Subject: Small servo motor for our placement heads

Hello,

We build placement heads for a large maker of electronics assembly machines. Each head needs a small AC servo motor with a holding brake and an absolute encoder. We need 10,000 a year. Our customer reopens prices every year, so we are looking for 85 euros a motor, with room to come down later.

The motor must give 30 W at 3,000 rpm: 0.095 N m continuously, 0.286 N m at peak, and up to 6,000 rpm. Our amplifier supplies 48 V, 2.2 A continuous and 6.6 A peak. The air reaches 40 °C, and the motor is bolted to an aluminium plate of 150 x 150 x 3 mm. If the housing gets too hot to touch, it must carry a warning.

The head takes a 25 mm square flange with a 20 h7 pilot, held by two M3 screws that come through our plate on a 28 mm circle. The shaft is 5 h6 and plain, for a clamp coupling, and ends 16 mm in front of the mounting face. It sees 49 N sideways at its tip and 14 N along its axis.

Behind the mounting face there is room for 82 mm of length, 28 mm of width and 35 mm of height; leads may turn off to one side. The motor may weigh 180 g.

When power fails, the motor must hold its rated torque. We have 24 V for releasing it, sometimes 10% low. After a restart it must know its angle to 0.01° and its number of turns without homing. The amplifier offers 5 V, a 3.6 V battery and an RS-485 pair.

Protection should be IP55, apart from the shaft passage, which faces a closed housing. Both leads must unplug without opening the motor.

Regards,
Purchasing, placement heads

## Design

**Torque from a 25 mm square**

The flange fixes the section, so torque has to come from length and from good use of the bore. I give the stator a stack of 60 sheets of 0.35 mm, 21 mm long, with a 13.4 mm bore. The rated 0.095 N m then asks for a shear of 0.095 / (2π x 0.0067² x 0.021) = 16 kPa at the bore, and the peak for 48 kPa. That calls for strong magnets and a small air gap: N48SH arcs and 0.25 mm at their crowns.

Twelve slots suit either eight or ten poles. Ten give a winding factor of 0.93 against 0.87, so about 8% more torque for the same current, and I take ten. Cogging then repeats every 6°, so I split the rotor into two rows and turn one by 3°.

Each tooth gets 22 turns, and four coils in series make a phase of 88 turns. With about 1 T in the gap, 2.2 A gives 1.5 x 88 x 0.93 x 1 T x 0.0134 x 0.021 x 3.1 A = 0.11 N m. The rated torque therefore takes about 2.0 A. At 6,000 rpm the winding induces about 25 V between phases at the crest, well under 48 V.

The price of this small section is heat. The wire has 0.355 mm of copper, so 2.0 A means 20 A/mm². At 0.83 ohm a phase, the loss is 3 x 2.0² x 0.83 = 10 W cold, and more when hot. The core is glued into an aluminium frame, the winding is potted, and the heat runs forward through the flange into the customer's plate. I expect about 105 °C in the winding and nearly as much at the rear, so the housing needs its warning label.

A closed core would need a winding needle to pass a slot mouth of 0.8 mm, which is too narrow with 0.4 mm wire. I make the core from twelve loose teeth, wind each in the open, and close the ring afterwards.

**Brake and encoder under one cover**

A brake in a housing of its own would be the usual modular layout. A second end wall like the rear bracket adds 6.4 mm, which would leave just 2.2 mm for the encoder's mating plug, and it also adds a casting, its machining and more seals. Room and price decide against it: brake and encoder share one moulded cover.

The brake closes by springs and opens by current. A phenolic disc slides on a square hub between a fixed steel plate and the armature. Three springs press with 24 N at a mean radius of 8.4 mm on two faces: 2 x 24 x 0.0084 x 0.45 = 0.18 N m. If friction falls to 0.3, 0.12 N m remains, still above 0.095. Spacers sorted by length set the stroke to 0.08 mm at most, because a coil of 1.8 W has little pull to spare over a longer one. I estimate 42 N from the hot coil at 21.6 V.

For the angle, a magnetic sensor of 14 bits resolves 0.022° and misses the target. A reflective optical chip of 18 bits resolves 0.0014°. It reads a glass disc across 1 mm and accepts 0.3 mm of error either way, so a shaft shoulder can set the gap and nobody adjusts it. That saves labour on every motor.

One chip alone would still miss the target. The disc is centred within 0.003 mm on a track of 5.3 mm radius, so the angle could be out by 0.003 / 5.3 rad = 0.03°, and side load shifts the disc further. A second chip therefore reads the disc opposite the first, where the same shift counts the other way, and a controller on the board's back takes the mean.

A small magnet in the hub drives a third sensor, on the middle of the board, which counts turns on the battery. The gap is 0.8 mm. At the sensor's middle, 1.2 mm from the magnet's face, the field is 1.17 T / 4 x (2.2 / 2.66 - 1.2 / 1.92) = 0.06 T. The sensor needs 0.02 T, which leaves room for what heat and the shaft's steel take away.

Brake dust must stay off the glass. The back of the brake yoke, a ring-shaped carrier and the board close the optics in, and a greased lip wipes the encoder hub's neck.

**What carries the shaft**

The bearings' middles lie 38.1 mm apart, and the tip load hangs 18.7 mm ahead of the front one. The front bearing takes 49 x 56.8 / 38.1 = 73 N and the rear 24 N, so the front is a 7 x 14 x 5 and the rear a 5 x 11 x 5. The highest bending stress is at the root of the 5 mm end: 49 x 13 / 12.3 = 52 MPa before the notch effect. At a fillet of 0.7 mm that effect is about 1.6, which makes 83 MPa, against some 250 MPa that C45 bears in rotating bending.

The rear outer ring is bonded against a shoulder and fixes the shaft along its axis. The front ring floats against a wave spring of 20 N, or 16 N at the loose end of all tolerances. Even that is more than the 14 N pull, so the shaft doesn't shift when the load reverses.

The rear bearing's 24 N reaches the flange through bracket and frame. It tilts that joint with 24 x 35.8 = 860 N mm, at worst 860 / 22.4 = 38 N on one of the two M2 x 40 tie screws, whose proof load in 8.8 is about 1,200 N. At the customer's plate the tip load makes 49 x 16 = 784 N mm, under 40 N for each M3 thread.

**Shaping the pieces for 10,000 a year**

Flange, bracket and end cap are die-cast in A380, with 2° of draft on their outlines. Pilots, spigots, seats, faces and holes are machined; the cap is just drilled. Milling them from solid would cost too much for their pads, notches and hollows. The frame has one outline over its whole length, so it is cut from an extrusion. Its bores are cut in one pass, since they centre the core and both castings, and the air gap depends on that.

The laminations, brake plate and armature are stamped. Rotor cores and brake yoke are pressed from iron powder, which gives the ribs and the coil's groove without much cutting. Shaft and hubs are turned. Covers are moulded in flame-retardant PBT, and insulators in PPS, which stands the winding's heat and the soldering. I buy bearings, magnets, the bearing's wave spring, the brake coil, the glass disc and the connectors.

**Leads, seals and the way it goes together**

The coils end in a ring-shaped board, whose tab rises through the frame into a terminal box on top. There, three phase wires and an earth wire join the brake's two leads, which come through a slanting hole in the bracket. All six leave through a rubber grommet. The cover's hump, right behind the box, leaves no room for a plug there, so the wires form a pigtail with a latching plug housing. The encoder has its own socket at the rear, with six wires for the 5 V, the battery and the RS-485 pair with its shield.

An O-ring squeezed by 20% seals each end of the frame. Gaskets seal both ends of the rear cover and the terminal box.

The wound core goes into the frame and is potted. Then come the bracket with its bearing, the rotor, the flange and the tie screws. The brake is built aside and screwed on in one piece, followed by encoder, cover and cap. The terminal box is closed last, before the label goes on. For service, two screws free the cap, and slack in the encoder's wires lets its inner plug be pulled by hand.

**Against the brief**

- Continuous 0.095 N m in 40 °C air: to be tested. The winding at 105 °C is an estimate.
- Peak 0.286 N m: to be tested. I expect 0.30 N m at 6.6 A, a thin margin.
- 6,000 rpm on 48 V: met by calculation, with 25 V induced.
- Shaft loads: met for strength; bearing life is to be tested.
- Holding 0.095 N m: met by calculation, 0.12 N m at the lowest friction. Release at 21.6 V is to be tested.
- Angle to 0.01° and turn count: to be tested. The resolution is 0.0014°, and the mean of the two chips cancels the disc's shift: even 0.05 mm leaves only 0.05² / (2 x 5.3²) rad = 0.0025°. The chips' own errors come on top, and the turn count must be tried through power failures.
- Flange, pilot, screws and shaft: met as given; the shaft has its 5 mm diameter over the last 12 mm or so.
- Size: met by the motor itself, 73.4 mm long, 25.1 mm wide and 30.8 mm high without the lead. The encoder's mating plug has only 8.6 mm left behind the socket, too little for a usual straight one with its cable. A low, angled plug has to be found before release, and its fit is to be tested.
- Mass: met as drawn, about 160 g of the 180 g by summing the pieces. The sealed plug housing, its potting and the winding's resin, which is only partly drawn, have to stay within the 20 g left.
- IP55: missed at the power lead, whose plug housing has no seals. A sealed one with six poles must replace it, larger and dearer, and be potted round its wires, since common wire seals don't close on the brake's 0.5 mm leads. Which housing has pins for both AWG 20 and AWG 30, and how the lead then lies beside the motor, has to be worked out; the rest is to be tested.
- Unplugging: met for the power lead; to be tested for the encoder's, with its mating plug.
- Hot-surface warning: met. A blank yellow triangle wouldn't say what the danger is, so three waves over a bar are cut through the film, and the frame's black paint shows in them.
- 85 euros, with room to come down: not costed, so the pieces have to be priced at 10,000 a year. The shared cover, the cast ends and an encoder gap that needs no setting serve it; the second reading chip, the controller and the turn sensor add to the cost, and so will the sealed plug housing.

The model still lacks the sealed plug housing with its potting. On the encoder board it also lacks the regulator that makes 3.3 V from the 5 V, and the driver for the RS-485 pair.

The weak spots follow from the small volume. The encoder board runs about as hot as the winding, so its parts must be rated to 125 °C, and the nitrile seals have little margin: the bracket reaches about 98 °C, and nitrile usually ends near 100 °C, so they must change to HNBR or fluororubber. The closed brake leaves about 1.5° of play at the shaft. It also tolerates only about 0.04 mm of wear before the magnet may fail to lift it, so it is for holding, not for stopping. A power failure in motion makes it stop the head all the same. The customer must say how often that happens and whether the head can bear the play, and the wear of each stop must then be calculated.

design.py (build123d, millimetres) builds the pieces and their assembly, and ends with product, the parts list, where each made piece names the folder of its shop programs. Its other words: bodies: what moves as one, the first standing still; joins: how the copies of a body hold; joints: a tree, each at 0 in the pose drawn; after: joints that move first; stops: copies that meet at the end of a range; springs: their two ends; cables: drawn only; order: each copy with the way it comes from, and how far; show: about six seconds of the product at work; stands: false if it is held, hung or bolted down; mounted: what a wall, door or bench holds; carries: the load of its use; yearly: how many are made in a year; spec: the ratings, loads, sizes and flows of such a product; drives: what moves each axis; tools: tool points with their payload; tolerances: datums, sizes and fits that matter, by piece. Part 1 of 2:

FILE: design.py
"""30 W AC servo motor: 25 mm flange, 12 slots and 10 poles, holding brake, absolute encoder.

Pieces that lie on the motor's axis are built with Z along it, pointing rearward, and Y up.
A station (a name that ends in _at) is a distance behind the mounting face.
"""
from functools import cache
from math import copysign, cos, pi, radians, sin, sqrt, tan

from build123d import *


# ---- Body
side, corner_r = 25, 1
half = side / 2
cast_draft, mould_draft = 2, 0.5
flange_t, stator_len, bracket_t, cover_len, cap_t = 5, 33, 6.4, 19.4, 4.2
stator_at = flange_t
bracket_at = stator_at + stator_len
cover_at = bracket_at + bracket_t
cap_at = cover_at + cover_len
mount_angles, tie_angles = (45, 225), (135, 315)
bolt_circle, cap_circle = 28, 30
m3, m2, m16 = 3, 2, 1.6
m2_clear, m16_clear, m2_tap_drill, m16_tap_drill = 2.2, 1.8, 1.6, 1.25
lead_in, edge_break, cast_r = 0.3, 0.2, 0.5
parting_step, scar_h, scar_w = 0.05, 0.1, 0.9  # a casting's seam, and the stubs of its trimmed gates and overflows

# ---- Front flange: the machine takes a 20 h7 pilot and two M3 screws on a 28 mm circle
flange_parting = 3.4
pilot_d, pilot_h, opening_d = 20, 2.5, 8
recess_r, recess_depth, recess_draft = 7.3, 2.5, 4
mount_sink = 3.7
flange_scars = (("side", -11.3, -7.2), ("top", -9, 8))
front_bore, frame_bore = 22.8, 23.4  # bored in one pass, they centre both castings and the core, which stops on their step
spigot_h, spigot_play, spigot_wall = 2.4, 0.03, 1.7
front_seal, rear_seal, seal_cord = 21, 21.5, 1  # an O-ring on each spigot
seal_depth, seal_groove_w, seal_groove_at = 0.8, 1.3, 0.4
front_spigot_h, front_groove_at = 2.1, 0.1  # the front spigot is shorter, and stands clear of the winding's end turns
tie_clear = 2.3

# ---- Bearings (bore, outside, width), with radial clearance MC5 for their tight seats
front_bearing, rear_bearing = (7, 14, 5), (5, 11, 5)
front_seat_at, wave_gap = -1.5, 1.7
front_seat_d = front_bearing[1] + 0.01  # G6, so that the outer ring slides
rear_seat_d = rear_bearing[1] + 0.02  # the outer ring is bonded against its shoulder, so that the shaft has no end float
front_bearing_at = front_seat_at + wave_gap
rear_bearing_at = bracket_at + 0.3
ring_groove_d, ring_groove_w, ring_t, ring_w = 11.4, 1.1, 1, 1.3  # snap ring SB 11, which has no lugs to meet the shaft

# ---- Stator
stator_chamfer, chamfer_r = 5.7, 0.8
core_d, insulator_d = frame_bore - 0.03, front_bore - 0.1
slots, sheets, sheet_t = 12, 60, 0.35  # the die counts the sheets to a stack of 21 +-0.2, varnish included
slot_pitch = 360 / slots
stack_len, stack_at = sheets * sheet_t, 10.2
bore_r, tip_r, neck_r, slot_floor = 6.7, 7.15, 7.5, 10.45
tooth_w, slot_mouth, slot_r = 1.7, 0.8, 0.3
key_d = 0.7  # the core is twelve loose teeth, each held for winding by a keyway in its back
liner_t, liner_lip, liner_floor = 0.125, 0.5, 2.7
saddle_r, coil_floor = tooth_w / 2 + liner_t, slot_floor - liner_t
insulator_h, cheek_t, cheek_gap = 2.7, 0.75, 0.1
peg_place, peg_d, peg_h, peg_hole = (7.1, 0.7), 0.7, 1.3, 0.8  # the insulators' pegs guide the winding board on to the wires
wire_d, wire_pitch = 0.4, 0.405  # 0.355 of copper, 0.4 over the enamel
layer_pitch, layer_rise = 0.355, 0.08  # each layer nests in the one below, and crosses it at the ends
layers = (range(12, -1, -1), range(0, 13), range(12, -1, -1), range(0, 5))  # 22 turns: each layer's straights, in half pitches from the slot floor
wire_bend, wire_slot, start_r, end_place, end_rise = 0.4, 0.42, 7.25, (10.6, 1.8), 2.1  # both ends stand in slots of the insulator
ring_board_t, ring_board_d, ring_board_bore, coil_hole, resin_skin = 1, 23.2, 12, 0.6, 0.2
ring_board_at = stack_at + stack_len + insulator_h
tab_w, tab_top, tab_row = 10, 16.6, 15.4  # the board's tab stands up into the terminal box
tab_pads, tab_hole = {"U": -3.9, "V": -2.15, "W": -0.4}, 1.1
tab_slot_w, tab_slot_at, tab_slot_r = tab_w + 0.2, ring_board_at - 1.6, 1.1  # the tab keys the core in the frame
stack_play = 0.5  # what the board may lie off its station, with room to the bracket and in the terminal base

# ---- Rotor
shaft_d, shaft_out, shoulder_at, shoulder_r = 5, 16, -3, 0.8  # 5 h6, for a clamp coupling
tip_chamfer, centre_d, centre_pilot, centre_depth = 0.4, 2.1, 1, 2.2
press, bearing_grip, glue_play = 0.015, 0.002, 0.02  # the brake hub is pressed, H6 on r6, and the bearing seats are k5; each seat is drawn at its low end
collar_d, core_bore, neck_d, hub_bore, tail_d, encoder_bore = 8.4, 6.5, 6.2, 4.5, 4, 3
relief_w, relief_depth, tail_centre_d = 0.8, 0.2, 1.5
poles, rows, stagger = 10, 2, 3  # the rows lie half a cogging period apart
row_len = stack_len / rows
core_r, rib_w, rib_h = 5.2, 0.3, 0.15
air_gap, magnet_edge, magnet_arc = 0.25, 1, 32  # crowned magnets

# ---- Rear bracket
bracket_parting = 2.7
bracket_scars = (("side", 7, 11),)
notch_leg, notch_len = 1.9, 1.5
pad_from, pad_half, pad_top, tongue_half = 2, 8.9, 13.6, 6
bearing_boss_d, bearing_boss_h, lip_bore, brake_pilot_h = 15, 1.8, 9.5, 0.6
plate_bore = 11.5  # the brake plate is reamed, and the pilot for it turned 0.04 under
brake_pilot_d = plate_bore - 0.04
head_pocket_d, head_pocket_depth = 3.4, 1.1  # room for the short screws' heads, in bracket and cap
lead_u, lead_v = 3.9, 9.5  # where the brake's leads run beside the brake
lead_hole, lead_mouth_v, lead_hole_z = 1.6, 9.2, 1.7  # one straight, slanting hole takes them to the terminal box
sleeve_d, sleeve_bore = 1.5, 1.2
earth_u, earth_z = 1.5, 1.9
tie_thread, brake_thread, lid_thread, earth_thread, drill_past = 5.1, 3.6, 3.3, 3.3, 0.6

# ---- Brake: closed by springs, opened by 24 V
armature_side = 20.2
brake_side, brake_corner, brake_circle, brake_hole = 20.4, 4, 21.8, 1.7
plate_t, disc_t, armature_t, brake_gap, yoke_t = 0.9, 1.6, 1.4, 0.08, 10.9
spacer_d, spacer_len = 3, disc_t + armature_t + brake_gap  # sorted in steps of 0.01 to suit disc and armature, for a gap of 0.07 to 0.08
disc_at = cover_at + plate_t
armature_at = disc_at + disc_t
yoke_at = disc_at + spacer_len
armature_bore, guide_w = 4.6, spacer_d + 0.1
disc_d, lining_d, disc_web, square_play, square_r = 18.2, 15.4, 1.2, 0.05, 0.8  # with the guides, 1.5 degrees of play at the shaft
hub_square, hub_d, hub_nose_d, hub_nose, hub_len = 8, 10.2, 6.6, 2, 3.3  # its square runs clear of the bracket's pilot and of the armature
hub_at = rear_bearing_at + rear_bearing[2]
yoke_bore, pole_d, coil_room_d, coil_depth = 4.6, 12, 17.4, 9.4
yoke_thread = 4.8  # from each face, for the short screws
lead_notch_w, lead_notch_from = 1.8, 8.9
spring_angles, spring_circle, spring_pocket_d, spring_pocket = (30, 150, 270), 8.3, 2.6, 8.8
spring_wire, spring_d, spring_coils, spring_free = 0.45, 2.4, 15, 11.4
spring_len = spring_pocket + brake_gap
yoke_spigot_d, yoke_spigot, yoke_recess_d, yoke_recess = 15.2, 0.4, 8, 0.8
lip_room_d = 6.2  # a countersink under the dust seal, into which its lip bends

# ---- Encoder: reflective, in a closed room of its own behind the brake
carrier_at = yoke_at + yoke_t
carrier_d, carrier_bore, carrier_h, post_d = 17.6, yoke_spigot_d + 0.06, 3.1, 3.5
dowel_circle, dowel_d, dowel_h, dowel_hole = 16.4, 0.9, 0.9, 0.95
encoder_board_at = carrier_at + carrier_h
encoder_board_t, encoder_board_d, ear_d = 1, 19.2, 3.6
track_r, sensor_w, sensor_h, optical_gap = 5.3, 3, 0.9, 1  # the chip reads within 0.3 of its place, each way
code_d, code_bore, code_t = 13.4, 5, 0.5
code_at = encoder_board_at - sensor_h - optical_gap - code_t
hub_neck_d, hub_neck, encoder_hub_d, hub_flange_t = 4.2, 3, 7, 0.5
disc_seat_d, disc_seat_h = code_bore - 0.2, 0.8  # the play lets the disc be centred by its tracks
encoder_hub_len = hub_neck + hub_flange_t
encoder_hub_at = code_at - encoder_hub_len
dust_seal_t, dust_seal_at = 0.25, carrier_at + yoke_spigot - yoke_recess
turn_magnet_t = 1
turn_sensor_size = (3, 3, 0.8)  # it faces the magnet across 0.8
controller_size, controller_v = (4, 4, 0.9), -4.5
turn_magnet_at = code_at + disc_seat_h - turn_magnet_t
shaft_end_at = turn_magnet_at - 0.3
header_turn, header_mouth, header_size, plug_out = -14, 7, (8, 4.25, 2.9), 1.5  # Samtec Micro Mate T1M, 6 poles, side entry

# ---- Rear cover
panel = 11.4
screw_rail, plain_rail = (8.4, 7.6), (9.7, 8.4)  # where a rail's flat ends, and where its slope meets the panel
rail_r = 0.8
hump_near, hump_top, hump_r, ramp_at, ramp_r, hump_root_r = -3.2, 18, 1.5, 11, 0.7, 0.5
band_len, screw_tab, plain_tab = 1.9, 7.2, 8.2
lug_leg, lug_len = 1.4, 0.9
gasket_gap, gasket_t, gasket_w = 0.8, 1.1, 0.85
room_half, room_r, hump_wall, hump_room_far = 10.35, 4.1, 1, 8.4
cover_hole = 2.1
shell_len = cover_len - 2 * gasket_gap
shell_taper = shell_len * tan(radians(mould_draft))

# ---- End cap
cap_parting, ear_t, ear_from = 0.9, 3.1, 8.5
cap_scars = (("side", -11.4, -9.2), ("top", -1.2, 9.3))
boss_u, boss_v, boss_d, boss_h = 3.9, 11.9, 9, 5.4
socket_d, socket_flange_d, socket_flange_t = 6, 7, 0.5
cap_room_d, cap_room_depth, cap_room_far, core_draft = 19.2, 2.9, 7.8, 4
cap_pin_d, cap_pin_h = 2, 2

# ---- Terminal box; its pieces are built with X along the motor's axis and Z up
box_at, box_front_half, box_r = 29.8, 8.1, 1.2
box_len = cover_at - box_at
base_t = pad_top - half
box_gasket_t, box_gasket_gap = 1, 0.65
lid_inset, lid_draft, lid_wall, lid_edge_r = 0.1, 4, 1.1, 0.7
skirt_t, skirt_h, lid_side_wall = 0.5, 0.5, 1.4  # the cover's skirt hides the gasket and leaves a fine seam
blister_place, blister_r, blister_top, blister_h = (8.3, 5.7), 3.5, 4, 0.7
lid_crowns = ((-1, 3.75, 0.1), (7, 3.9, 0.5), (box_len + 1, 4.05, 1.6))  # place, height, and fall to each side
lid_screw_at, lid_screw_u, lid_seat, lid_recess_r = 42, 7.3, 2.35, 2
lid_room_len, foot_at, foot_u = 9.3, 10.7, 6.3
grommet_w, grommet_h, grommet_len, grommet_at, grommet_squeeze = 9.4, 3.05, 3.4, 42, 0.4  # the power lead's outlet, at the rear
grommet_ears = (0.8, 10.6, 1.2)  # they take the lead's pull
washer_d, washer_t = 3.5, 0.3
tag_t, tag_d, tag_w, tag_reach, tag_h, tag_hole = 0.3, 3, 2, 2.9, 2.8, 1.1

power_d, signal_d = 1.3, 0.5  # AWG 20 and AWG 30, ETFE
lead_wires = {"U": (power_d, -3.6, tab_row), "V": (power_d, -2, tab_row), "W": (power_d, -0.4, tab_row), "E": (power_d, earth_u, tab_row),
              "B1": (signal_d, 3, 15.9), "B2": (signal_d, 3.9, 15.9)}  # diameter, and place in the grommet
power_size, power_pitch, power_at, power_u = (16.9, 9.9, 7.4), 3, 37, 19  # Molex Micro-Fit 3.0, two rows of three

# ---- Hot-surface label
label_at, label_foot, label_side, label_r, label_t = 21, 6.6, 17.8, 0.7, 0.1
symbol_pitch, symbol_line, symbol_r = 2.2, 0.8, 1
symbol_wave = ((0.45, 4.7), (-0.45, 6.1), (0.45, 7.5), (-0.45, 8.9))
symbol_bar, symbol_bar_at = (7, 0.9), 3.3

LOW = (Align.CENTER, Align.CENTER, Align.MIN)
HIGH = (Align.CENTER, Align.CENTER, Align.MAX)


# ---------------------------------------------------------------- sketches that several pieces use

def on_circle(d, angles):
    return [(d / 2 * cos(radians(a)), d / 2 * sin(radians(a))) for a in angles]


def level(z):
    return Plane.XY.offset(z)


def half_section(*points):
    """The section of a round piece, from (radius, z) points."""
    with BuildSketch(Plane.XZ) as section:
        with BuildLine():
            Polyline(*points, close=True)
        make_face()
    return section.sketch


def outline(*points):
    """A polygon on Plane.XY from (x, y) or (x, y, corner radius) points."""
    with BuildSketch() as shape:
        with BuildLine():
            Polyline(*[p[:2] for p in points], close=True)
        make_face()
        for x, y, r in (p for p in points if len(p) == 3):
            fillet(shape.vertices().sort_by_distance((x, y, 0))[0], r)
    face = shape.face()
    return face if face.normal_at().Z > 0 else -face


def inset(points, by):
    """The same anticlockwise polygon with every side moved inward; its radii follow."""
    moved = []
    for before, (x, y, *r), after in zip(points[-1:] + points[:-1], points, points[1:] + points[:1]):
        a, b = (Vector(x, y) - Vector(*before[:2])).normalized(), (Vector(*after[:2]) - Vector(x, y)).normalized()
        shift = (a + b).rotate(Axis.Z, 90) * by / (1 + a.dot(b))
        moved.append((x + shift.X, y + shift.Y, *[size - by if a.cross(b).Z > 0 else size + by for size in r]))
    return moved


def drafted(points, z, reach, angle):
    """A prism on a polygon at z, which narrows by the draft angle over its reach."""
    parting = Plane((0, 0, z), z_dir=(0, 0, reach))
    with BuildPart() as prism:
        extrude(Pos(Z=z) * outline(*points), amount=reach)
        draft(prism.faces().filter_by(lambda face: abs(face.normal_at().Z) < 0.5), parting, angle)
    return prism.part


def opposite(points):
    return [(-p[0], -p[1], *p[2:]) for p in points]


def cored_hole(d, start, end):
    """A long hole, formed by two drafted pins that meet in its middle, where it is d across."""
    mouth = d / 2 + (end - start) / 2 * tan(radians(mould_draft))
    with BuildPart() as hole:
        revolve(half_section((0, start), (mouth, start), (d / 2, (start + end) / 2), (mouth, end), (0, end)), Axis.Z)
    return hole.part


def spigot_sizes(bore):
    """The diameters of the spigot for a bore, of its O-ring's groove and of its hollow."""
    return bore - spigot_play, bore - 2 * seal_depth, bore - 2 * spigot_wall


def spigot(z, way, bore, height, groove_at):
    """The ring that enters the frame's bore, standing on the face at z; its hollow is cast."""
    r, groove_r, hollow_r = (d / 2 for d in spigot_sizes(bore))
    groove_end = groove_at + seal_groove_w
    section = [(hollow_r - height * tan(radians(core_draft)), 0), (r, 0), (r, groove_at), (groove_r, groove_at), (groove_r, groove_end), (r, groove_end),
               (r, height - edge_break), (r - edge_break, height), (hollow_r, height)]
    with BuildPart() as ring:
        revolve(half_section(*[(x, z + way * h) for x, h in section]), Axis.Z)
    return ring.part


def roots(part, z, within):
    """The round edges about the axis that lie at z, inside the diameter within."""
    return part.edges().filter_by(GeomType.CIRCLE).filter_by(lambda e: (e.arc_center - Vector(0, 0, z)).length < 1e-4 and 2 * e.radius < within)


def square(z=0, less=0):
    with BuildSketch(level(z)) as shape:
        RectangleRounded(side - 2 * less, side - 2 * less, corner_r - less)
    return shape.sketch


def scars(places, parting, top=half):
    """Stubs behind a casting's parting line, on its near side or its top, each from one place to another along that face."""
    with BuildPart() as stubs:
        with BuildSketch(level(parting)):
            for face, start, end in places:
                with Locations((0.2 - half - scar_h, (start + end) / 2) if face == "side" else ((start + end) / 2, top + scar_h - 0.2)):
                    Rectangle(end - start, 0.4, rotation=90 if face == "side" else 0)
        extrude(amount=scar_w, taper=cast_draft)
    return stubs.part


# ---------------------------------------------------------------- front flange

def flange_plate(stock=0):
    """The flange's plate as the die forms it, with stock on both faces."""
    with BuildPart() as plate:
        extrude(square(flange_parting, parting_step), amount=-flange_parting - stock, taper=cast_draft)
        extrude(square(flange_parting), amount=flange_t - flange_parting + stock, taper=cast_draft)
        add(scars(flange_scars, flange_parting))
        with BuildPart(mode=Mode.SUBTRACT) as recesses:
            flare = tan(radians(recess_draft))
            with Locations(*[(x, y, -1) for x, y in on_circle(side * sqrt(2), tie_angles)]):
                Cone(recess_r + flare, recess_r - recess_depth * flare, recess_depth + 1, align=LOW)
            fillet(recesses.edges().filter_by(GeomType.CIRCLE).group_by(Axis.Z)[-1], cast_r)
    return plate.part


def make_front_flange():
    seat_r = front_seat_d / 2
    with BuildPart() as flange:
        add(flange_plate())
        revolve(half_section((0, -pilot_h), (pilot_d / 2 - lead_in, -pilot_h), (pilot_d / 2, lead_in - pilot_h), (pilot_d / 2, 0), (0, 0)), Axis.Z)
        add(spigot(flange_t, 1, front_bore, front_spigot_h, front_groove_at))
        fillet(roots(flange, flange_t, front_bore - 2 * spigot_wall), cast_r)
        # Shaft opening, and the seat in which the front bearing floats
        revolve(half_section((0, -pilot_h), (opening_d / 2, -pilot_h), (opening_d / 2, front_seat_at), (seat_r, front_seat_at),
                             (seat_r, flange_t - lead_in), (seat_r + lead_in, flange_t), (0, flange_t)), Axis.Z, mode=Mode.SUBTRACT)
        with Locations(*on_circle(bolt_circle, mount_angles)):
            Cylinder(m3 / 2, flange_t, align=LOW, mode=Mode.SUBTRACT)
            Cone(mount_sink / 2, 0, mount_sink / 2, align=LOW, mode=Mode.SUBTRACT)
        with Locations(*on_circle(bolt_circle, tie_angles)):
            Cylinder(tie_clear / 2, flange_t, align=LOW, mode=Mode.SUBTRACT)
    return flange.part


# ---------------------------------------------------------------- stator

def beside_slot(r):
    """A point on the side of the slot's mouth, for the tooth on +X."""
    p = Vector(r, -slot_mouth / 2).rotate(Axis.Z, slot_pitch / 2)
    return (p.X, p.Y)


def mirrored(points):
    return [(p[0], -p[1], *p[2:]) for p in reversed(points)]


def make_lamination():
    """One sheet of the tooth on +X, with its share of the yoke. Its radial faces butt on those of its neighbours."""
    flank = tan(radians(slot_pitch / 2))
    half_tooth = [beside_slot(bore_r - 1), beside_slot(tip_r), (neck_r, tooth_w / 2), (slot_floor, tooth_w / 2, slot_r), (slot_floor, slot_floor * flank), (half, half * flank)]
    with BuildPart() as lamination:
        with BuildSketch():
            add(outline(*half_tooth, *mirrored(half_tooth)))
            Circle(core_d / 2, mode=Mode.INTERSECT)
            Circle(bore_r, mode=Mode.SUBTRACT)
            with Locations((core_d / 2, 0)):
                Circle(key_d / 2, mode=Mode.SUBTRACT)
        extrude(amount=sheet_t)
    return lamination.part


def liner_line():
    """The middle of the film that covers one flank of the tooth on +X, from under its tip to the slot's floor."""
    t, floor = (tooth_w + liner_t) / 2, slot_floor - liner_t / 2
    under_tip = (Vector(*beside_slot(tip_r)) - Vector(neck_r, tooth_w / 2)).normalized()
    neck = Vector(neck_r + liner_t / 2 * tan(radians(under_tip.get_angle(Vector(-1, 0)) / 2)), t)
    return [neck + under_tip * liner_lip, neck, Vector(floor, t), Vector(floor, liner_floor)]


def make_slot_liner():
    with BuildPart() as liner:
        with BuildSketch():
            with BuildLine():
                FilletPolyline(*liner_line(), radius=slot_r - liner_t / 2)
            trace(line_width=liner_t)
        extrude(amount=stack_len, dir=(0, 0, 1))
    return liner.part


def coil_straights():
    """Where each straight of the winding lies, along and across its tooth, and its layer, in the order in which it is wound."""
    places = [(layer, k) for layer, ks in enumerate(layers) for k in ks]
    return [(coil_floor - (k + 1) * wire_pitch / 2, (-1) ** (i + 1) * (saddle_r + wire_pitch / 2 + layer * layer_pitch), layer) for i, (layer, k) in enumerate(places)]


start_place = (start_r, coil_straights()[0][1])


def make_end_insulator():
    """One tooth's end: a round saddle for the end turns between two cheeks, whose slots hold the coil's ends upright."""
    cheek_r, flank = bore_r + cheek_t, tan(radians(slot_pitch / 2))
    run = Vector(*end_place) - Vector(*coil_straights()[-1][:2])
    with BuildPart() as insulator:
        with BuildSketch():
            sector = [(r, cheek_gap / 2 - r * flank) for r in (bore_r, core_d / 2)]
            add(outline(*sector, *mirrored(sector)))
            Circle(insulator_d / 2, mode=Mode.INTERSECT)
            with Locations((cheek_r, 0)):
                Rectangle(coil_floor - cheek_r, core_d, align=(Align.MIN, Align.CENTER), mode=Mode.SUBTRACT)
            with Locations((cheek_r, start_place[1])):
                SlotCenterToCenter(2 * (cheek_r - start_r), wire_slot, mode=Mode.SUBTRACT)
        extrude(amount=insulator_h)
        with BuildSketch(Plane.YZ.offset(cheek_r)):
            Circle(saddle_r)
            split(bisect_by=Plane.XZ, keep=Keep.BOTTOM)
        extrude(amount=coil_floor - cheek_r, dir=(1, 0, 0))
        with Locations(Plane((*end_place, end_rise - wire_slot / 2), x_dir=run)):
            Box(3 * cheek_t, wire_slot, insulator_h, align=LOW, mode=Mode.SUBTRACT)
        with Locations((*peg_place, insulator_h)):
            Cone(peg_d / 2, peg_d / 2 - 0.05, peg_h, align=LOW)
    return insulator.part


coil_lead_z = stack_len / 2 + insulator_h + ring_board_t


def coil_path():
    """The wire's middle, edge by edge: down the inner cheek's slot, round the tooth, and up the outer cheek's slot."""
    straights, face = coil_straights(), stack_len / 2
    first, last = straights[0][:2], straights[-1][:2]
    with BuildLine() as path:
        FilletPolyline((*start_place, coil_lead_z), (*start_place, face + 0.8), (*first, face + 0.1), (*first, -face), radius=wire_bend)
        for i, (here, there) in enumerate(zip(straights, straights[1:])):
            way = (-1) ** (i + 1)
            turn_z = way * (face + (here[2] + there[2]) / 2 * layer_rise)
            if i:
                Line((*here[:2], z), (*here[:2], turn_z))
            z = turn_z
            TangentArc((*here[:2], z), (*there[:2], z), tangent=(0, 0, way))
        FilletPolyline((*last, z), (*last, face + end_rise), (*end_place, face + end_rise), (*end_place, coil_lead_z), radius=wire_bend)
    return path.wire()


def make_coil():
    """One tooth's winding, about the middle of the stack; both ends reach through the winding board."""
    path = coil_path()
    with BuildPart() as coil:
        with BuildSketch(level(coil_lead_z)):
            with Locations(start_place):
                Circle(wire_d / 2)
        sweep(path=path, clean=False)
    return coil.part


def ring_board_outline():
    with BuildSketch() as shape:
        Circle(ring_board_d / 2)
        Rectangle(tab_w, tab_top, align=(Align.CENTER, Align.MIN))
        fillet(shape.vertices().filter_by_position(Axis.Y, 1, tab_top + 1), 0.5)
        Circle(ring_board_bore / 2, mode=Mode.SUBTRACT)
    return shape.sketch


def make_winding_board():
    with BuildPart() as board:
        with BuildSketch():
            add(ring_board_outline())
            with PolarLocations(0, slots):
                with Locations(start_place, end_place):
                    Circle(coil_hole / 2, mode=Mode.SUBTRACT)
                with Locations(peg_place):
                    Circle(peg_hole / 2, mode=Mode.SUBTRACT)
            with Locations(*[(u, tab_row) for u in tab_pads.values()]):
                Circle(tab_hole / 2, mode=Mode.SUBTRACT)
        extrude(amount=ring_board_t)
    return board.part


def stator_outline():
    """The corners behind the mounting holes are cut off."""
    points = [(half, half - stator_chamfer, chamfer_r), (half - stator_chamfer, half, chamfer_r), (-half, half, corner_r)]
    return outline(*points, *opposite(points))


def tab_slot():
    """The winding board's tab enters the frame from the rear through this slot."""
    with BuildPart() as slot:
        with BuildSketch(Plane.XZ):
            with Locations((0, tab_slot_at - stator_at)):
                RectangleRounded(tab_slot_w, stator_len, tab_slot_r, align=(Align.CENTER, Align.MIN))
        extrude(amount=-half)
    return slot.part


def make_stator_frame():
    # Painted aluminium, which leads the winding's heat to the flange
    r, front_r, step = frame_bore / 2, front_bore / 2, stack_at - stator_at
    with BuildPart() as frame:
        extrude(stator_outline(), amount=stator_len)
        revolve(half_section((0, 0), (front_r + lead_in, 0), (front_r, lead_in), (front_r, step), (r, step), (r, stator_len - lead_in), (r + lead_in, stator_len), (0, stator_len)),
                Axis.Z, mode=Mode.SUBTRACT)
        add(tab_slot(), mode=Mode.SUBTRACT)
        with Locations(*on_circle(bolt_circle, tie_angles)):
            Cylinder(tie_clear / 2, stator_len, align=LOW, mode=Mode.SUBTRACT)
    return frame.part


def make_potting_resin():
    """Poured round a mandrel. It closes the tab's slot flush with the bore, so that the rear O-ring bears all round."""
    # It fills every gap of the winding too; only what lies round the board is drawn
    r, board_at = frame_bore / 2, ring_board_at - stator_at
    with BuildPart() as resin:
        add(tab_slot())
        Box(side, side, stator_len, align=LOW, mode=Mode.INTERSECT)
        revolve(half_section((0, 0), (r, 0), (r, stator_len - lead_in), (r + lead_in, stator_len), (0, stator_len)), Axis.Z, mode=Mode.SUBTRACT)
        with BuildSketch(level(board_at)):
            Circle(r)
            Circle(ring_board_bore / 2, mode=Mode.SUBTRACT)
            with PolarLocations(0, slots), Locations(peg_place):
                Circle(peg_d / 2, mode=Mode.SUBTRACT)
        extrude(amount=ring_board_t + resin_skin)
        extrude(Pos(Z=board_at) * ring_board_outline(), amount=ring_board_t, mode=Mode.SUBTRACT)
    return resin.part


def make_label():
    # Yellow film, cut through for the hot-surface symbol, in which the frame's black paint shows
    height = label_side * sin(radians(60))
    with BuildPart() as label:
        extrude(outline((-label_side / 2, 0, label_r), (label_side / 2, 0, label_r), (0, height, label_r)), amount=label_t)
        with BuildSketch():
            for middle in (-symbol_pitch, 0, symbol_pitch):
                with BuildLine():
                    FilletPolyline(*[(middle + x, y) for x, y in symbol_wave], radius=symbol_r)
                trace(line_width=symbol_line)
            with Locations((0, symbol_bar_at)):
                Rectangle(*symbol_bar)
        extrude(amount=2 * label_t, both=True, mode=Mode.SUBTRACT)
    return label.part


# ---------------------------------------------------------------- rotor

# The shaft's steps from the front: diameter, and the station at which each ends
shaft_steps = [
    (shaft_d, shoulder_at),
    (front_bearing[0] + bearing_grip, front_bearing_at + front_bearing[2]),
    (collar_d, stack_at),
    (core_bore - glue_play, stack_at + stack_len),
    (neck_d, rear_bearing_at),
    (rear_bearing[0] + bearing_grip, hub_at - edge_break),
    (hub_bore + press, hub_at + hub_len),
    (tail_d, encoder_hub_at),
    (encoder_bore - glue_play, shaft_end_at),
]
# Grinding reliefs at the shoulders that locate: seat diameter, and where the groove starts
shaft_reliefs = [(shaft_steps[1][0], shaft_steps[1][1] - relief_w), (shaft_steps[3][0], stack_at), (shaft_steps[5][0], rear_bearing_at)]


def make_shaft():
    starts = [-shaft_out] + [end for _, end in shaft_steps]
    with BuildPart() as shaft:
        revolve(half_section((0, -shaft_out), *[(d / 2, z) for (d, end), start in zip(shaft_steps, starts) for z in (start, end)], (0, shaft_end_at)), Axis.Z)

        def rim(d, z):
            return shaft.edges().filter_by(GeomType.CIRCLE).filter_by(lambda e: abs(e.radius - d / 2) + abs(e.arc_center.Z - z) < 1e-4)

        chamfer(rim(shaft_d, -shaft_out), tip_chamfer)
        fillet(rim(shaft_d, shoulder_at), shoulder_r - 0.1)
        chamfer(rim(shaft_steps[1][0], shoulder_at), edge_break)
        for d, end in (shaft_steps[k] for k in (3, 5, 6, 8)):
            chamfer(rim(d, end), 0.1)
        for d, start in shaft_reliefs:
            revolve(half_section((d / 2 - relief_depth, start), (d / 2, start), (d / 2, start + relief_w), (d / 2 - relief_depth, start + relief_w)), Axis.Z, mode=Mode.SUBTRACT)
        # 60 degree centre holes
        with Locations((0, 0, -shaft_out)):
            Cone(centre_d / 2, 0, centre_d / 2 / tan(radians(30)), align=LOW, mode=Mode.SUBTRACT)
            Cylinder(centre_pilot / 2, centre_depth, align=LOW, mode=Mode.SUBTRACT)
        with Locations((0, 0, shaft_end_at)):
            Cone(0, tail_centre_d / 2, tail_centre_d / 2 / tan(radians(30)), align=HIGH, mode=Mode.SUBTRACT)
    return shaft.part


def rotor_outline():
    with BuildSketch() as shape:
        Circle(core_r)
        with PolarLocations(core_r, poles, 180 / poles):
            Rectangle(2 * rib_h, rib_w)
    return shape.sketch


def make_rotor_core():
    with BuildPart() as core:
        extrude(rotor_outline(), amount=row_len)
        revolve(half_section((0, 0), (core_bore / 2 + lead_in, 0), (core_bore / 2, lead_in), (core_bore / 2, row_len), (0, row_len)), Axis.Z, mode=Mode.SUBTRACT)
    return core.part


def make_magnet():
    inner, outer = (on_circle(2 * r, (-magnet_arc / 2, magnet_arc / 2)) for r in (core_r, core_r + magnet_edge))
    with BuildPart() as magnet:
        with BuildSketch():
            with BuildLine():
                ThreePointArc(outer[0], (bore_r - air_gap, 0), outer[1])
                Line(outer[1], inner[1])
                ThreePointArc(inner[1], (core_r, 0), inner[0])
                Line(inner[0], outer[0])
            make_face()
        extrude(amount=row_len - 0.1)
    return magnet.part


def ring(bore, outside, width, broken=0):
    with BuildPart() as part:
        Cylinder(outside / 2, width, align=LOW)
        if broken:
            chamfer(part.edges().filter_by(GeomType.CIRCLE), broken)
        Cylinder(bore / 2, width, align=LOW, mode=Mode.SUBTRACT)
    return part.part


def inner_ring(bore, outside, width):
    return ring(bore, bore + 0.32 * (outside - bore), width)


def outer_ring(bore, outside, width):
    return ring(bore + 0.38 * (outside - bore), outside, width, lead_in)


ball_d, balls, ball_circle = 2, 9, (front_bearing[0] + front_bearing[1]) / 2


def make_front_bearing_inner():
    """The inner ring, with the balls."""
    with BuildPart() as inner:
        add(inner_ring(*front_bearing))
        with Locations((0, 0, front_bearing[2] / 2)), PolarLocations(ball_circle / 2, balls):
            Sphere(ball_d / 2)
    return inner.part


def make_front_bearing_outer():
    """The outer ring, with its raceway and both shields."""
    bore, outside, width = front_bearing
    with BuildPart() as outer:
        add(outer_ring(*front_bearing))
        with Locations((0, 0, width / 2)):
            Cylinder(ball_circle / 2 + 0.3 * ball_d, width - 1.4, mode=Mode.SUBTRACT)
            Torus(ball_circle / 2, ball_d / 2 + 0.02, mode=Mode.SUBTRACT)
    return outer.part


def make_rear_bearing_inner():
    return inner_ring(*rear_bearing)


def make_rear_bearing_outer():
    return outer_ring(*rear_bearing)


def make_wave_washer(outside=13.6, bore=11.2, t=0.25, turns=3, crests=5, steps=4):
    """Three turns, crest to crest, 4.2 high when free. At 8 N/mm it presses with 20 N, and with 16 N at the loose end of all tolerances."""
    height = wave_gap + 0.4  # drawn 0.2 into the seat and into the bearing's outer ring
    pitch, last = height / (turns + 1), turns * crests
    levels = [0 if k < crests and k % 2 == 0 else height - t if k > last - crests and k % 2 else pitch * k / crests + k % 2 * (pitch - t - 0.02) for k in range(last + 1)]
    heights = [a + (b - a) * (1 - cos(pi * k / steps)) / 2 for a, b in zip(levels, levels[1:]) for k in range(steps)] + levels[-1:]
    angles = [360 * k / crests / steps for k in range(len(heights))]

    def edge(d, z):
        return Edge.make_spline([(x, y, z + h - height / 2) for h, (x, y) in zip(heights, on_circle(d, angles))], parameters=angles)

    edges = [edge(bore, 0), edge(outside, 0), edge(outside, t), edge(bore, t)]
    flanks = [Face.make_surface_from_curves(a, b) for a, b in zip(edges, edges[1:] + edges[:1])]
    ends = [Face(Wire.make_polygon([e @ end for e in edges])) for end in (0, 1)]
    with BuildPart() as washer:
        add(Solid(Shell(flanks + ends)).fix())
    return washer.part


def make_retaining_ring():
    with BuildPart() as clip:
        with BuildSketch():
            Circle(ring_groove_d / 2)
            Circle(ring_groove_d / 2 - ring_w, mode=Mode.SUBTRACT)
            Rectangle(3, ring_groove_d, align=(Align.CENTER, Align.MIN), mode=Mode.SUBTRACT)
        extrude(amount=ring_t)
    return clip.part


def o_ring(bore):
    with BuildPart() as seal:
        Torus((bore + seal_cord) / 2, seal_cord / 2)
    return seal.part


def make_front_o_ring():
    return o_ring(front_seal)


def make_o_ring():
    return o_ring(rear_seal)


# ---------------------------------------------------------------- rear bracket

def corner_wedge(leg):
    """The triangle that is missing from the upper corner at the first tie screw."""
    return outline((-half - 1, half - leg - 1), (leg - half + 1, half + 1), (-half - 1, half + 1))


def bracket_plate(stock=0):
    """The bracket's plate and terminal pad as the die forms them, with stock on both faces and on the pad."""
    def pad(width, blended):
        top = pad_top + 1.5 * stock if stock else pad_top + 1
        flank = [(width + 1, half - 2), (width + 1, half - 0.1), (width, half - 0.1, cast_r), (width, top)] if blended else [(width, half - 2), (width, top)]
        return [*flank, *[(-x, *rest) for x, *rest in reversed(flank)]]

    front, rear = -bracket_parting - stock, bracket_t - bracket_parting + stock
    with BuildPart() as plate:
        for reach, less in ((front, parting_step), (rear, 0)):
            extrude(square(bracket_parting, less), amount=reach, taper=cast_draft)
        add(scars(bracket_scars, bracket_parting))
        for width, reach in ((pad_half, rear), (pad_half, pad_from - bracket_parting), (tongue_half, front)):
            add(drafted(pad(width, blended=width == pad_half), bracket_parting, reach, cast_draft))
        # Notch for the rear cover's lug
        with BuildPart(mode=Mode.SUBTRACT) as notch:
            extrude(Pos(Z=bracket_t + 1) * corner_wedge(notch_leg + 0.1), amount=-notch_len - 1, taper=cast_draft)
            fillet(notch.edges().group_by(Axis.Z)[0].sort_by(SortBy.LENGTH)[-1], cast_r)
        with Locations(*[(x, y, bracket_t - head_pocket_depth) for x, y in on_circle(brake_circle, mount_angles)]):
            Cone(head_pocket_d / 2, head_pocket_d / 2 + 3 * tan(radians(core_draft)), 3, align=LOW, mode=Mode.SUBTRACT)
    return plate.part


def drilled(d, depth):
    """A blind hole that goes down from z = 0 and ends in the drill's point."""
    with BuildPart() as hole:
        revolve(half_section((0, 0), (d / 2, 0), (d / 2, -depth), (0, -depth - 0.3 * d)), Axis.Z)
    return hole.part


def tapped_m16(depth):
    with BuildPart() as hole:
        Cylinder(m16 / 2, depth, align=HIGH)
        add(drilled(m16 - 0.35, depth + drill_past))
    return hole.part


# The brake leads' hole: Z runs from its mouth on the pad to its mouth in the rear face
lead_run = Vector(0, lead_mouth_v - pad_top, bracket_t - lead_hole_z)
lead_plane = Plane((lead_u, pad_top, lead_hole_z), x_dir=(1, 0, 0), z_dir=lead_run)


def make_rear_bracket():
    seat_r, shoulder = rear_seat_d / 2, hub_at - bracket_at
    groove = rear_bearing_at - bracket_at - ring_groove_w
    pilot_top = bracket_t + brake_pilot_h
    on_pad = Plane((0, pad_top, 0), x_dir=(1, 0, 0), z_dir=(0, 1, 0))
    with BuildPart() as bracket:
        add(bracket_plate())
        split(bisect_by=on_pad, keep=Keep.BOTTOM)
        add(spigot(0, -1, frame_bore, spigot_h, seal_groove_at))
        Cone(bearing_boss_d / 2, bearing_boss_d / 2 + bearing_boss_h * tan(radians(core_draft)), bearing_boss_h, align=HIGH)
        fillet(roots(bracket, 0, frame_bore - 2 * spigot_wall), cast_r)
        revolve(half_section((0, bracket_t), (brake_pilot_d / 2, bracket_t), (brake_pilot_d / 2, pilot_top - edge_break), (brake_pilot_d / 2 - edge_break, pilot_top), (0, pilot_top)), Axis.Z)
        # Seat of the fixed bearing, with its shoulder and the retaining ring's groove
        revolve(half_section((0, -bearing_boss_h), (seat_r + lead_in, -bearing_boss_h), (seat_r, lead_in - bearing_boss_h), (seat_r, groove), (ring_groove_d / 2, groove),
                             (ring_groove_d / 2, groove + ring_groove_w), (seat_r, groove + ring_groove_w), (seat_r, shoulder), (lip_bore / 2, shoulder),
                             (lip_bore / 2, pilot_top), (0, pilot_top)), Axis.Z, mode=Mode.SUBTRACT)
        # The tie screws' holes are blind, since the front gasket lies over them
        with Locations(*on_circle(bolt_circle, tie_angles)):
            Cylinder(m2 / 2, tie_thread, align=LOW, mode=Mode.SUBTRACT)
            Cylinder(m2_tap_drill / 2, tie_thread + drill_past, align=LOW, mode=Mode.SUBTRACT)
        with Locations(*on_circle(cap_circle, mount_angles)):
            Cylinder(m2 / 2, bracket_t, align=LOW, mode=Mode.SUBTRACT)
        with Locations(*on_circle(bolt_circle, tie_angles), *on_circle(cap_circle, mount_angles)):
            Cone(m2 / 2 + edge_break, 0, m2 / 2 + edge_break, align=LOW, mode=Mode.SUBTRACT)
        with Locations(level(bracket_t)):
            with Locations(*on_circle(brake_circle, tie_angles)):
                add(tapped_m16(brake_thread), mode=Mode.SUBTRACT)
        with Locations(on_pad):
            with Locations(*[(u, bracket_at - lid_screw_at) for u in (-lid_screw_u, lid_screw_u)]):
                add(tapped_m16(lid_thread), mode=Mode.SUBTRACT)
            with Locations((earth_u, -earth_z)):
                add(tapped_m16(earth_thread), mode=Mode.SUBTRACT)
        with Locations(lead_plane.offset(lead_run.length / 2)):
            Cylinder(lead_hole / 2, lead_run.length + 1.2 * lead_hole, mode=Mode.SUBTRACT)
    return bracket.part


def make_lead_sleeve():
    """Keeps the brake's leads off the wall of their hole in the bracket."""
    return ring(sleeve_bore, sleeve_d, lead_run.length - lead_hole)


# ---------------------------------------------------------------- brake

def brake_outline(across=brake_side, notched=True):
    with BuildSketch() as shape:
        RectangleRounded(across, across, brake_corner)
        if notched:
            with Locations((lead_u, lead_notch_from + 2)):
                RectangleRounded(lead_notch_w, 4, 0.5, mode=Mode.SUBTRACT)
    return shape.sketch


def make_brake_plate():
    with BuildPart() as plate:
        with BuildSketch():
            add(brake_outline())
            Circle(plate_bore / 2, mode=Mode.SUBTRACT)
            with Locations(*on_circle(brake_circle, mount_angles + tie_angles)):
                Circle(brake_hole / 2, mode=Mode.SUBTRACT)
        extrude(amount=plate_t)
    return plate.part


def make_brake_armature():
    with BuildPart() as armature:
        with BuildSketch():
            add(brake_outline(armature_side))
            Circle(armature_bore / 2, mode=Mode.SUBTRACT)
            # The spacers run in these notches and take the torque
            with PolarLocations(brake_circle / 2 + 2, 4, mount_angles[0]):
                SlotCenterToCenter(4, guide_w, mode=Mode.SUBTRACT)
        extrude(amount=armature_t)
    return armature.part


def make_friction_disc():
    dish = (disc_t - disc_web) / 2
    with BuildPart() as disc:
        revolve(half_section((0, dish), (lining_d / 2 - dish, dish), (lining_d / 2, 0), (disc_d / 2, 0), (disc_d / 2, disc_t), (lining_d / 2, disc_t),
                             (lining_d / 2 - dish, disc_t - dish), (0, disc_t - dish)), Axis.Z)
        with BuildSketch():
            RectangleRounded(hub_square + square_play, hub_square + square_play, square_r)
        extrude(amount=disc_t, mode=Mode.SUBTRACT)
    return disc.part


def make_brake_hub():
    with BuildPart() as hub:
        revolve(half_section((hub_bore / 2 + lead_in, 0), (hub_nose_d / 2, 0), (hub_nose_d / 2, hub_nose), (hub_d / 2, hub_nose), (hub_d / 2, hub_len - lead_in),
                             (hub_d / 2 - lead_in, hub_len), (hub_bore / 2, hub_len), (hub_bore / 2, lead_in)), Axis.Z)
        Box(hub_square, hub_square, hub_len, align=LOW, mode=Mode.INTERSECT)
    return hub.part


def coil_room():
    """The yoke's ring groove, with the slot through which the leads leave."""
    with BuildSketch() as shape:
        Circle(coil_room_d / 2)
        with Locations((lead_u, 0)):
            Rectangle(lead_notch_w, brake_side / 2, align=(Align.CENTER, Align.MIN))
        Circle(pole_d / 2, mode=Mode.SUBTRACT)
    return shape.sketch


def make_brake_yoke():
    with BuildPart() as yoke:
        extrude(brake_outline(notched=False), amount=yoke_t)
        extrude(coil_room(), amount=coil_depth, mode=Mode.SUBTRACT)
        # Its back is the wall between brake and encoder: a spigot centres the carrier, and a recess takes the dust seal
        with Locations((0, 0, yoke_t)):
            Cylinder(yoke_spigot_d / 2, yoke_spigot, align=LOW)
        Cylinder(yoke_bore / 2, yoke_t + yoke_spigot, align=LOW, mode=Mode.SUBTRACT)
        with Locations((0, 0, yoke_t + yoke_spigot)):
            Cylinder(yoke_recess_d / 2, yoke_recess, align=HIGH, mode=Mode.SUBTRACT)
            with Locations((0, 0, -yoke_recess)):
                Cone(0, lip_room_d / 2, lip_room_d / 2, align=HIGH, mode=Mode.SUBTRACT)
        with Locations(*on_circle(spring_circle, spring_angles)):
            Cylinder(spring_pocket_d / 2, spring_pocket, align=LOW, mode=Mode.SUBTRACT)
        with Locations(*on_circle(brake_circle, tie_angles)):
            Cylinder(brake_hole / 2, yoke_t, align=LOW, mode=Mode.SUBTRACT)
        with Locations(*on_circle(brake_circle, mount_angles)):
            Cylinder(m16_tap_drill / 2, yoke_t, align=LOW, mode=Mode.SUBTRACT)
            with Locations((0, 0, 0), (0, 0, yoke_t - yoke_thread)):
                Cylinder(m16 / 2, yoke_thread, align=LOW, mode=Mode.SUBTRACT)
    return yoke.part


def make_brake_coil():
    # 2,350 turns of 0.085 mm self-bonding wire, which is finer than the coiler takes, so the coil comes wound
    return ring(pole_d + 0.2, coil_room_d - 0.2, coil_depth - edge_break)


def make_brake_spring():
    return ring(spring_d - 2 * spring_wire, spring_d, spring_len)


def make_spacer():
    return ring(brake_hole, spacer_d, spacer_len)


# ---------------------------------------------------------------- encoder

def make_dust_seal():
    """Drawn free. Its lip bends toward the brake and wipes the encoder hub's neck on a film of PFPE grease, behind the long, narrow gap in the yoke's bore."""
    return ring(hub_neck_d - 0.3, yoke_recess_d + 0.2, dust_seal_t)


def make_encoder_carrier():
    """A closed wall round the optics, between the yoke's back and the board."""
    r = carrier_bore / 2
    with BuildPart() as carrier:
        with BuildSketch():
            Circle(carrier_d / 2)
            with PolarLocations((brake_circle + carrier_d) / 4, 2, mount_angles[0]):
                SlotCenterToCenter((brake_circle - carrier_d) / 2, post_d)
        extrude(amount=carrier_h, taper=mould_draft)
        revolve(half_section((0, 0), (r + edge_break, 0), (r, edge_break), (r + carrier_h * tan(radians(mould_draft)), carrier_h), (0, carrier_h)), Axis.Z, mode=Mode.SUBTRACT)
        with Locations(*on_circle(brake_circle, mount_angles)):
            Cylinder(m16_clear / 2, carrier_h, align=LOW, mode=Mode.SUBTRACT)
        # Two dowels locate the board
        with Locations(level(carrier_h)), Locations(*on_circle(dowel_circle, tie_angles)):
            Cylinder(dowel_d / 2, dowel_h, align=LOW)
        chamfer(carrier.edges().group_by(Axis.Z)[-1], edge_break)
    return carrier.part


def make_encoder_hub():
    top, bore, neck = encoder_hub_len + disc_seat_h, encoder_bore / 2, hub_neck_d / 2
    with BuildPart() as hub:
        revolve(half_section((bore + edge_break, 0), (neck - edge_break, 0), (neck, edge_break), (neck, hub_neck), (encoder_hub_d / 2, hub_neck), (encoder_hub_d / 2, encoder_hub_len),
                             (disc_seat_d / 2, encoder_hub_len), (disc_seat_d / 2, top - edge_break), (disc_seat_d / 2 - edge_break, top), (bore, top), (bore, edge_break)), Axis.Z)
    return hub.part


def make_code_disc():
    return ring(code_bore, code_d, code_t)


def make_turn_magnet():
    with BuildPart() as magnet:
        Cylinder(encoder_bore / 2 - 0.02, turn_magnet_t, align=LOW)
    return magnet.part


def make_photodiode_chip():
    with BuildPart() as chip:
        Box(sensor_w, sensor_w, sensor_h, align=HIGH)
    return chip.part


def make_turn_sensor():
    with BuildPart() as sensor:
        Box(*turn_sensor_size, align=HIGH)
    return sensor.part


def make_encoder_controller():
    """Takes the mean of the two reading chips."""
    with BuildPart() as controller:
        Box(*controller_size, align=LOW)
    return controller.part


def encoder_board_outline():
    with BuildSketch() as shape:
        Circle(encoder_board_d / 2)
        with PolarLocations(brake_circle / 2 - 1.5, 2, mount_angles[0]):
            SlotCenterToCenter(3, ear_d)
        fillet(shape.vertices().filter_by(lambda v: abs(Vector(v).length - encoder_board_d / 2) < 1e-4 and abs(v.Y) > 1), 1)
    return shape.sketch


def make_encoder_board():
    with BuildPart() as board:
        extrude(encoder_board_outline(), amount=encoder_board_t)
        with Locations(*on_circle(brake_circle, mount_angles)):
            Cylinder(m16_clear / 2, encoder_board_t, align=LOW, mode=Mode.SUBTRACT)
        with Locations(*on_circle(dowel_circle, tie_angles)):
            Cylinder(dowel_hole / 2, encoder_board_t, align=LOW, mode=Mode.SUBTRACT)
    return board.part


plug_size, plug_grip = (6.8, 3, 1.8), 0.04


def make_encoder_header():
    """Its mouth looks along +Y from the origin; a rib keys the plug."""
    with BuildPart() as header:
        Box(*header_size, align=(Align.CENTER, Align.MAX, Align.MIN))
        with Locations((0, 0, header_size[2] / 2)):
            Box(*plug_size, align=(Align.CENTER, Align.MAX, Align.CENTER), mode=Mode.SUBTRACT)
            with Locations((2, 0, plug_size[2] / 2)):
                Box(0.6, plug_size[1], 0.6, align=(Align.CENTER, Align.MAX, Align.CENTER))
    return header.part


def make_encoder_plug():
    with BuildPart() as plug:
        Box(plug_size[0] + plug_grip, *plug_size[1:], align=(Align.CENTER, Align.MAX, Align.CENTER))
        with Locations((2, 0, plug_size[2] / 2)):
            Box(0.7, plug_size[1], 0.7, align=(Align.CENTER, Align.MAX, Align.CENTER), mode=Mode.SUBTRACT)
        Box(plug_size[0] + 0.4, plug_out, plug_size[2] + 0.4, align=(Align.CENTER, Align.MIN, Align.CENTER))
    return plug.part


socket_pins = [(u, v) for u, v in ((-1.4, -0.5), (-0.9, 0.7), (-0.3, -0.5), (0.3, 0.7), (0.9, -0.5), (1.4, 0.7))]

def make_encoder_socket():
    length = cap_t + boss_h - cap_room_depth - edge_break
    with BuildPart() as socket:
        Cylinder(socket_flange_d / 2, socket_flange_t, align=HIGH)
        Cylinder(socket_d / 2 - 0.02, length, align=LOW)
        with BuildSketch(level(length)):
            Circle(socket_d / 2 - 0.6)
            with Locations((0, socket_d / 2 - 0.6)):
                Rectangle(0.8, 1, mode=Mode.SUBTRACT)
        extrude(amount=-4, mode=Mode.SUBTRACT)
        # The plug's latches snap into this groove
        with BuildSketch(level(length - 1)):
            Circle(socket_d / 2 - 0.3)
        extrude(amount=-0.8, mode=Mode.SUBTRACT)
        with Locations(*[(u, v, length - 4) for u, v in socket_pins]):
            Cylinder(0.25, 3, align=LOW)
    return socket.part


# ---------------------------------------------------------------- rear cover and end cap

def cover_points(top):
    """Four corner rails with sunken panels between them, and the hump as far up as top."""
    (screw_flat, screw_foot), (plain_flat, plain_foot) = screw_rail, plain_rail
    lower = [(-half, -half, corner_r), (-screw_flat, -half, rail_r), (-screw_foot, -panel, rail_r), (plain_foot, -panel, rail_r), (plain_flat, -half, rail_r)]
    near = [(-half, half, corner_r), (-half, plain_flat, rail_r), (-panel, plain_foot, rail_r), (-panel, -screw_foot, rail_r), (-half, -screw_flat, rail_r)]
    if top > half:
        hump = [(half, half, 0.6), (panel, half, 0.3), (panel, top, hump_r), (hump_near, top, hump_r)]
    else:
        hump = [(half, half, 0.6), (hump_near, half, 0.4)]
    return [*hump, (hump_near, panel, 0.5), *opposite(lower)[3:], *near, *lower, *opposite(near)]


def room_points(hump):
    """The inside of the rear cover at its rear end."""
    h, r = room_half + shell_taper, room_r + shell_taper
    near, top = hump_near + hump_wall, hump_top - hump_wall
    far = panel - hump_wall
    past_screw = [(h, h - 2.5, 2), (hump_room_far, h - 0.4, 1.2), (hump_room_far, half - 0.3, 1.2), (far, half + 1.1, 0.6)]
    far_top = [*past_screw, (far, top, 0.6), (near, top, 0.6), (near, h, 1.2)] if hump else [(h, h, r)]
    return [*far_top, (-h, h, r), (-h, -h, r), (h, -h, r)]


def room_outline(grow, hump=False):
    return outline(*inset(room_points(hump), -grow))


def ramp_cut(wall=0.0):
    """All that lies in front of the hump's 45 degree ramp and its skewed cheek."""
    apex = ramp_at + wall * sqrt(2)
    with BuildPart() as cut:
        side_view = outline((hump_top + 9, apex + 9), (hump_top - 9, apex - 9), (hump_top + 9, apex - 9 - 18))
        extrude(Plane.YZ * side_view, amount=side, both=True)
        top_view = outline((hump_near - 3, apex + 3), (hump_near + 15, apex - 15), (hump_near - 3, apex - 15))
        extrude(Plane.XZ * top_view, amount=side, both=True)
    return cut.part


def corner_posts(z, section, room):
    """The stops that stand through the gasket's gap at the four corners, slotted for the screws."""
    with BuildSketch(level(z)) as posts:
        add(section)
        add(room, mode=Mode.SUBTRACT)
        with Locations(*on_circle(side * sqrt(2), mount_angles)):
            screw_corners = Rectangle(2 * (half - screw_rail[0]), 2 * (half - screw_rail[0]), mode=Mode.PRIVATE)
        with Locations(*on_circle(side * sqrt(2), tie_angles)):
            plain_corners = Rectangle(2 * (half - plain_rail[0] + 0.5), 2 * (half - plain_rail[0] + 0.5), mode=Mode.PRIVATE)
        add(screw_corners + plain_corners, mode=Mode.INTERSECT)
        with PolarLocations(cap_circle / 2, 4, mount_angles[0]):
            Rectangle(3, cover_hole + 0.2, align=(Align.MAX, Align.CENTER), mode=Mode.SUBTRACT)
    return posts.sketch


shell_end = gasket_gap + shell_len


@cache
def cover_hump():
    with BuildPart() as hump:
        add(drafted([(hump_near, panel), (panel, panel), (panel, hump_top, hump_r), (hump_near, hump_top, hump_r)], shell_end, -shell_len, mould_draft))
        add(ramp_cut(), mode=Mode.SUBTRACT)
        fillet(hump.edges().filter_by(lambda e: e.center().Z < ramp_at + 0.3 and e.center().Y > panel + 1), ramp_r)
    return hump.part


@cache
def cover_room():
    """The core's shape: the room for brake and encoder, and the hollow of the hump."""
    with BuildPart() as room:
        add(drafted(room_points(hump=True), shell_end, -shell_len, mould_draft))
        add(ramp_cut(hump_wall), mode=Mode.SUBTRACT)
        add(drafted(room_points(hump=False), shell_end, -shell_len, mould_draft))
    return room.part


def make_rear_cover():
    gasket_room = gasket_w + 0.15
    front, rear = outline(*inset(cover_points(half), shell_taper)), outline(*cover_points(half))
    with BuildPart() as cover:
        add(drafted(cover_points(half), shell_end, -shell_len, mould_draft))
        add(cover_hump())
        fillet(cover.edges().sort_by_distance((0, half, ramp_at + hump_near))[0], hump_root_r)
        # A band with two square tabs stiffens each side panel at its front edge
        edge = half - shell_taper - 0.01
        band = [(-edge, plain_rail[0] + 0.4), (-edge, plain_tab), (-panel, plain_tab), (-panel, -screw_tab), (-edge, -screw_tab),
                (-edge, -screw_rail[0] - 0.4), (0.5 - panel, -screw_rail[0] - 0.4), (0.5 - panel, plain_rail[0] + 0.4)]
        for points in (band, opposite(band)):
            extrude(Pos(Z=gasket_gap) * outline(*points), amount=band_len)
        add(cover_room(), mode=Mode.SUBTRACT)
        extrude(corner_posts(0, front, room_outline(gasket_room - shell_taper)), amount=gasket_gap, dir=(0, 0, 1))
        extrude(corner_posts(shell_end, rear, room_outline(gasket_room, hump=True)), amount=gasket_gap, dir=(0, 0, 1))
        # A lug clocks it in the bracket's notch
        with BuildSketch():
            add(front)
            add(corner_wedge(lug_leg + 0.2), mode=Mode.INTERSECT)
        extrude(amount=lug_len, dir=(0, 0, -1))
        with Locations(*on_circle(cap_circle, mount_angles + tie_angles)):
            add(cored_hole(cover_hole, 0, cover_len), mode=Mode.SUBTRACT)
    return cover.part


def gasket(grow, hump):
    with BuildPart() as part:
        with BuildSketch():
            add(room_outline(grow + gasket_w, hump))
            add(room_outline(grow, hump), mode=Mode.SUBTRACT)
        extrude(amount=gasket_t)
    return part.part


def make_front_gasket():
    return gasket(-shell_taper, hump=False)


def make_rear_gasket():
    return gasket(0, hump=True)


def cap_room():
    """Room for the encoder's header, wires and screws."""
    near, top, r = hump_near + 1.3, hump_top - 1.3, cap_room_d / 2
    points = [(cap_room_far, r - 3.5, 1), (cap_room_far, top, 1.2), (near, top, 1.2), (near, r, 1), (-r, r, 6.5), (-r, -r, 6.5), (r, -r, 6.5), (r, r - 5.5, 1.5)]
    with BuildPart() as room:
        add(drafted(points, 0, cap_room_depth, core_draft))
        fillet(room.faces().sort_by(Axis.Z)[-1].edges(), 0.5)
        with Locations(*on_circle(brake_circle, mount_angles)):
            Cone(head_pocket_d / 2 + head_pocket_depth * tan(radians(core_draft)), head_pocket_d / 2, head_pocket_depth, align=LOW)
    return room.part


@cache
def cap_casting():
    """The end cap as the die forms it."""
    def corner(x, y):
        """The raised middle keeps clear of a corner, which stays as an ear."""
        points = [(x * panel, y * ear_from, 0.9), (x * ear_from, y * ear_from, 1.8), (x * ear_from, y * panel, 0.9)]
        return points if x * y > 0 else points[::-1]

    past_screw = half + 0.4
    middle = [(panel, ear_from - 0.3, 0.9), (ear_from, ear_from - 0.3, 1.8), (ear_from, past_screw, 1.8), (panel, past_screw, 0.9), (panel, hump_top, hump_r),
              (hump_near, hump_top, hump_r), (hump_near, panel, 0.5), *corner(-1, 1), *corner(-1, -1), *corner(1, -1)]
    with BuildPart() as raised:
        add(drafted(middle, cap_parting, cap_t - cap_parting, cast_draft))
        fillet(raised.faces().sort_by(Axis.Z)[-1].edges(), 0.4)
    with BuildPart() as cap:
        for reach, less in ((-cap_parting, parting_step), (ear_t - cap_parting, 0)):
            add(drafted(inset(cover_points(hump_top), less), cap_parting, reach, cast_draft))
        add(scars(cap_scars, cap_parting, hump_top))
        add(raised.part)
        with Locations((boss_u, boss_v, ear_t)):
            boss_len = cap_t + boss_h - ear_t
            Cone(boss_d / 2, boss_d / 2 - boss_len * tan(radians(1.5)), boss_len, align=LOW)
        fillet(cap.faces().sort_by(Axis.Z)[-1].edges(), 0.4)
        add(cap_room(), mode=Mode.SUBTRACT)
        # Two pins locate it in the cover
        with Locations(*on_circle(cap_circle, tie_angles)):
            Cone(cap_pin_d / 2 - cap_pin_h * tan(radians(core_draft)), cap_pin_d / 2, cap_pin_h, align=HIGH)
    return cap.part


def make_end_cap():
    with BuildPart() as cap:
        add(cap_casting())
        with Locations((boss_u, boss_v)):
            Cylinder(socket_d / 2, cap_t + boss_h, align=LOW, mode=Mode.SUBTRACT)
        with Locations(*on_circle(cap_circle, mount_angles)):
            Cylinder(m2_clear / 2, ear_t, align=LOW, mode=Mode.SUBTRACT)
    return cap.part


# ---------------------------------------------------------------- terminal box

def box_half(x):
    """The box widens from its front edge to the bracket's pad."""
    return box_front_half + (pad_half - box_front_half) * x / box_len


def box_outline(margin=0.0, length=box_len, front_r=box_r, rear_r=0.6):
    flank = [(margin, margin - box_half(margin), front_r), (length - margin, margin - box_half(length), rear_r)]
    return outline(*flank, *mirrored(flank))


def make_terminal_base():
    length = bracket_at + pad_from - box_at - 0.05
    with BuildPart() as base:
        with BuildSketch():
            add(box_outline(length=length, rear_r=0.3))
            # It straddles the bracket's tongue and the winding board's tab
            with Locations((bracket_at - box_at - 0.1, 0)):
                Rectangle(length, 2 * tongue_half + 0.2, align=(Align.MIN, Align.CENTER), mode=Mode.SUBTRACT)
            with Locations((ring_board_at + ring_board_t / 2 - box_at, 0)):
                RectangleRounded(ring_board_t + 2 * stack_play + 0.2, tab_w + 0.8, 0.3, mode=Mode.SUBTRACT)
        extrude(amount=base_t)
    return base.part


lid_screws = [(lid_screw_at - box_at, u) for u in (-lid_screw_u, lid_screw_u)]


def rear_corners(play=0.0):
    """Where the cover's feet stand on the pad, beside the gasket."""
    with BuildSketch() as corners:
        with Locations(*[(foot_at + 4, way * (foot_u + 4)) for way in (-1, 1)]):
            RectangleRounded(8 + 2 * play, 8 + 2 * play, 0.5 + play)
    return corners.sketch
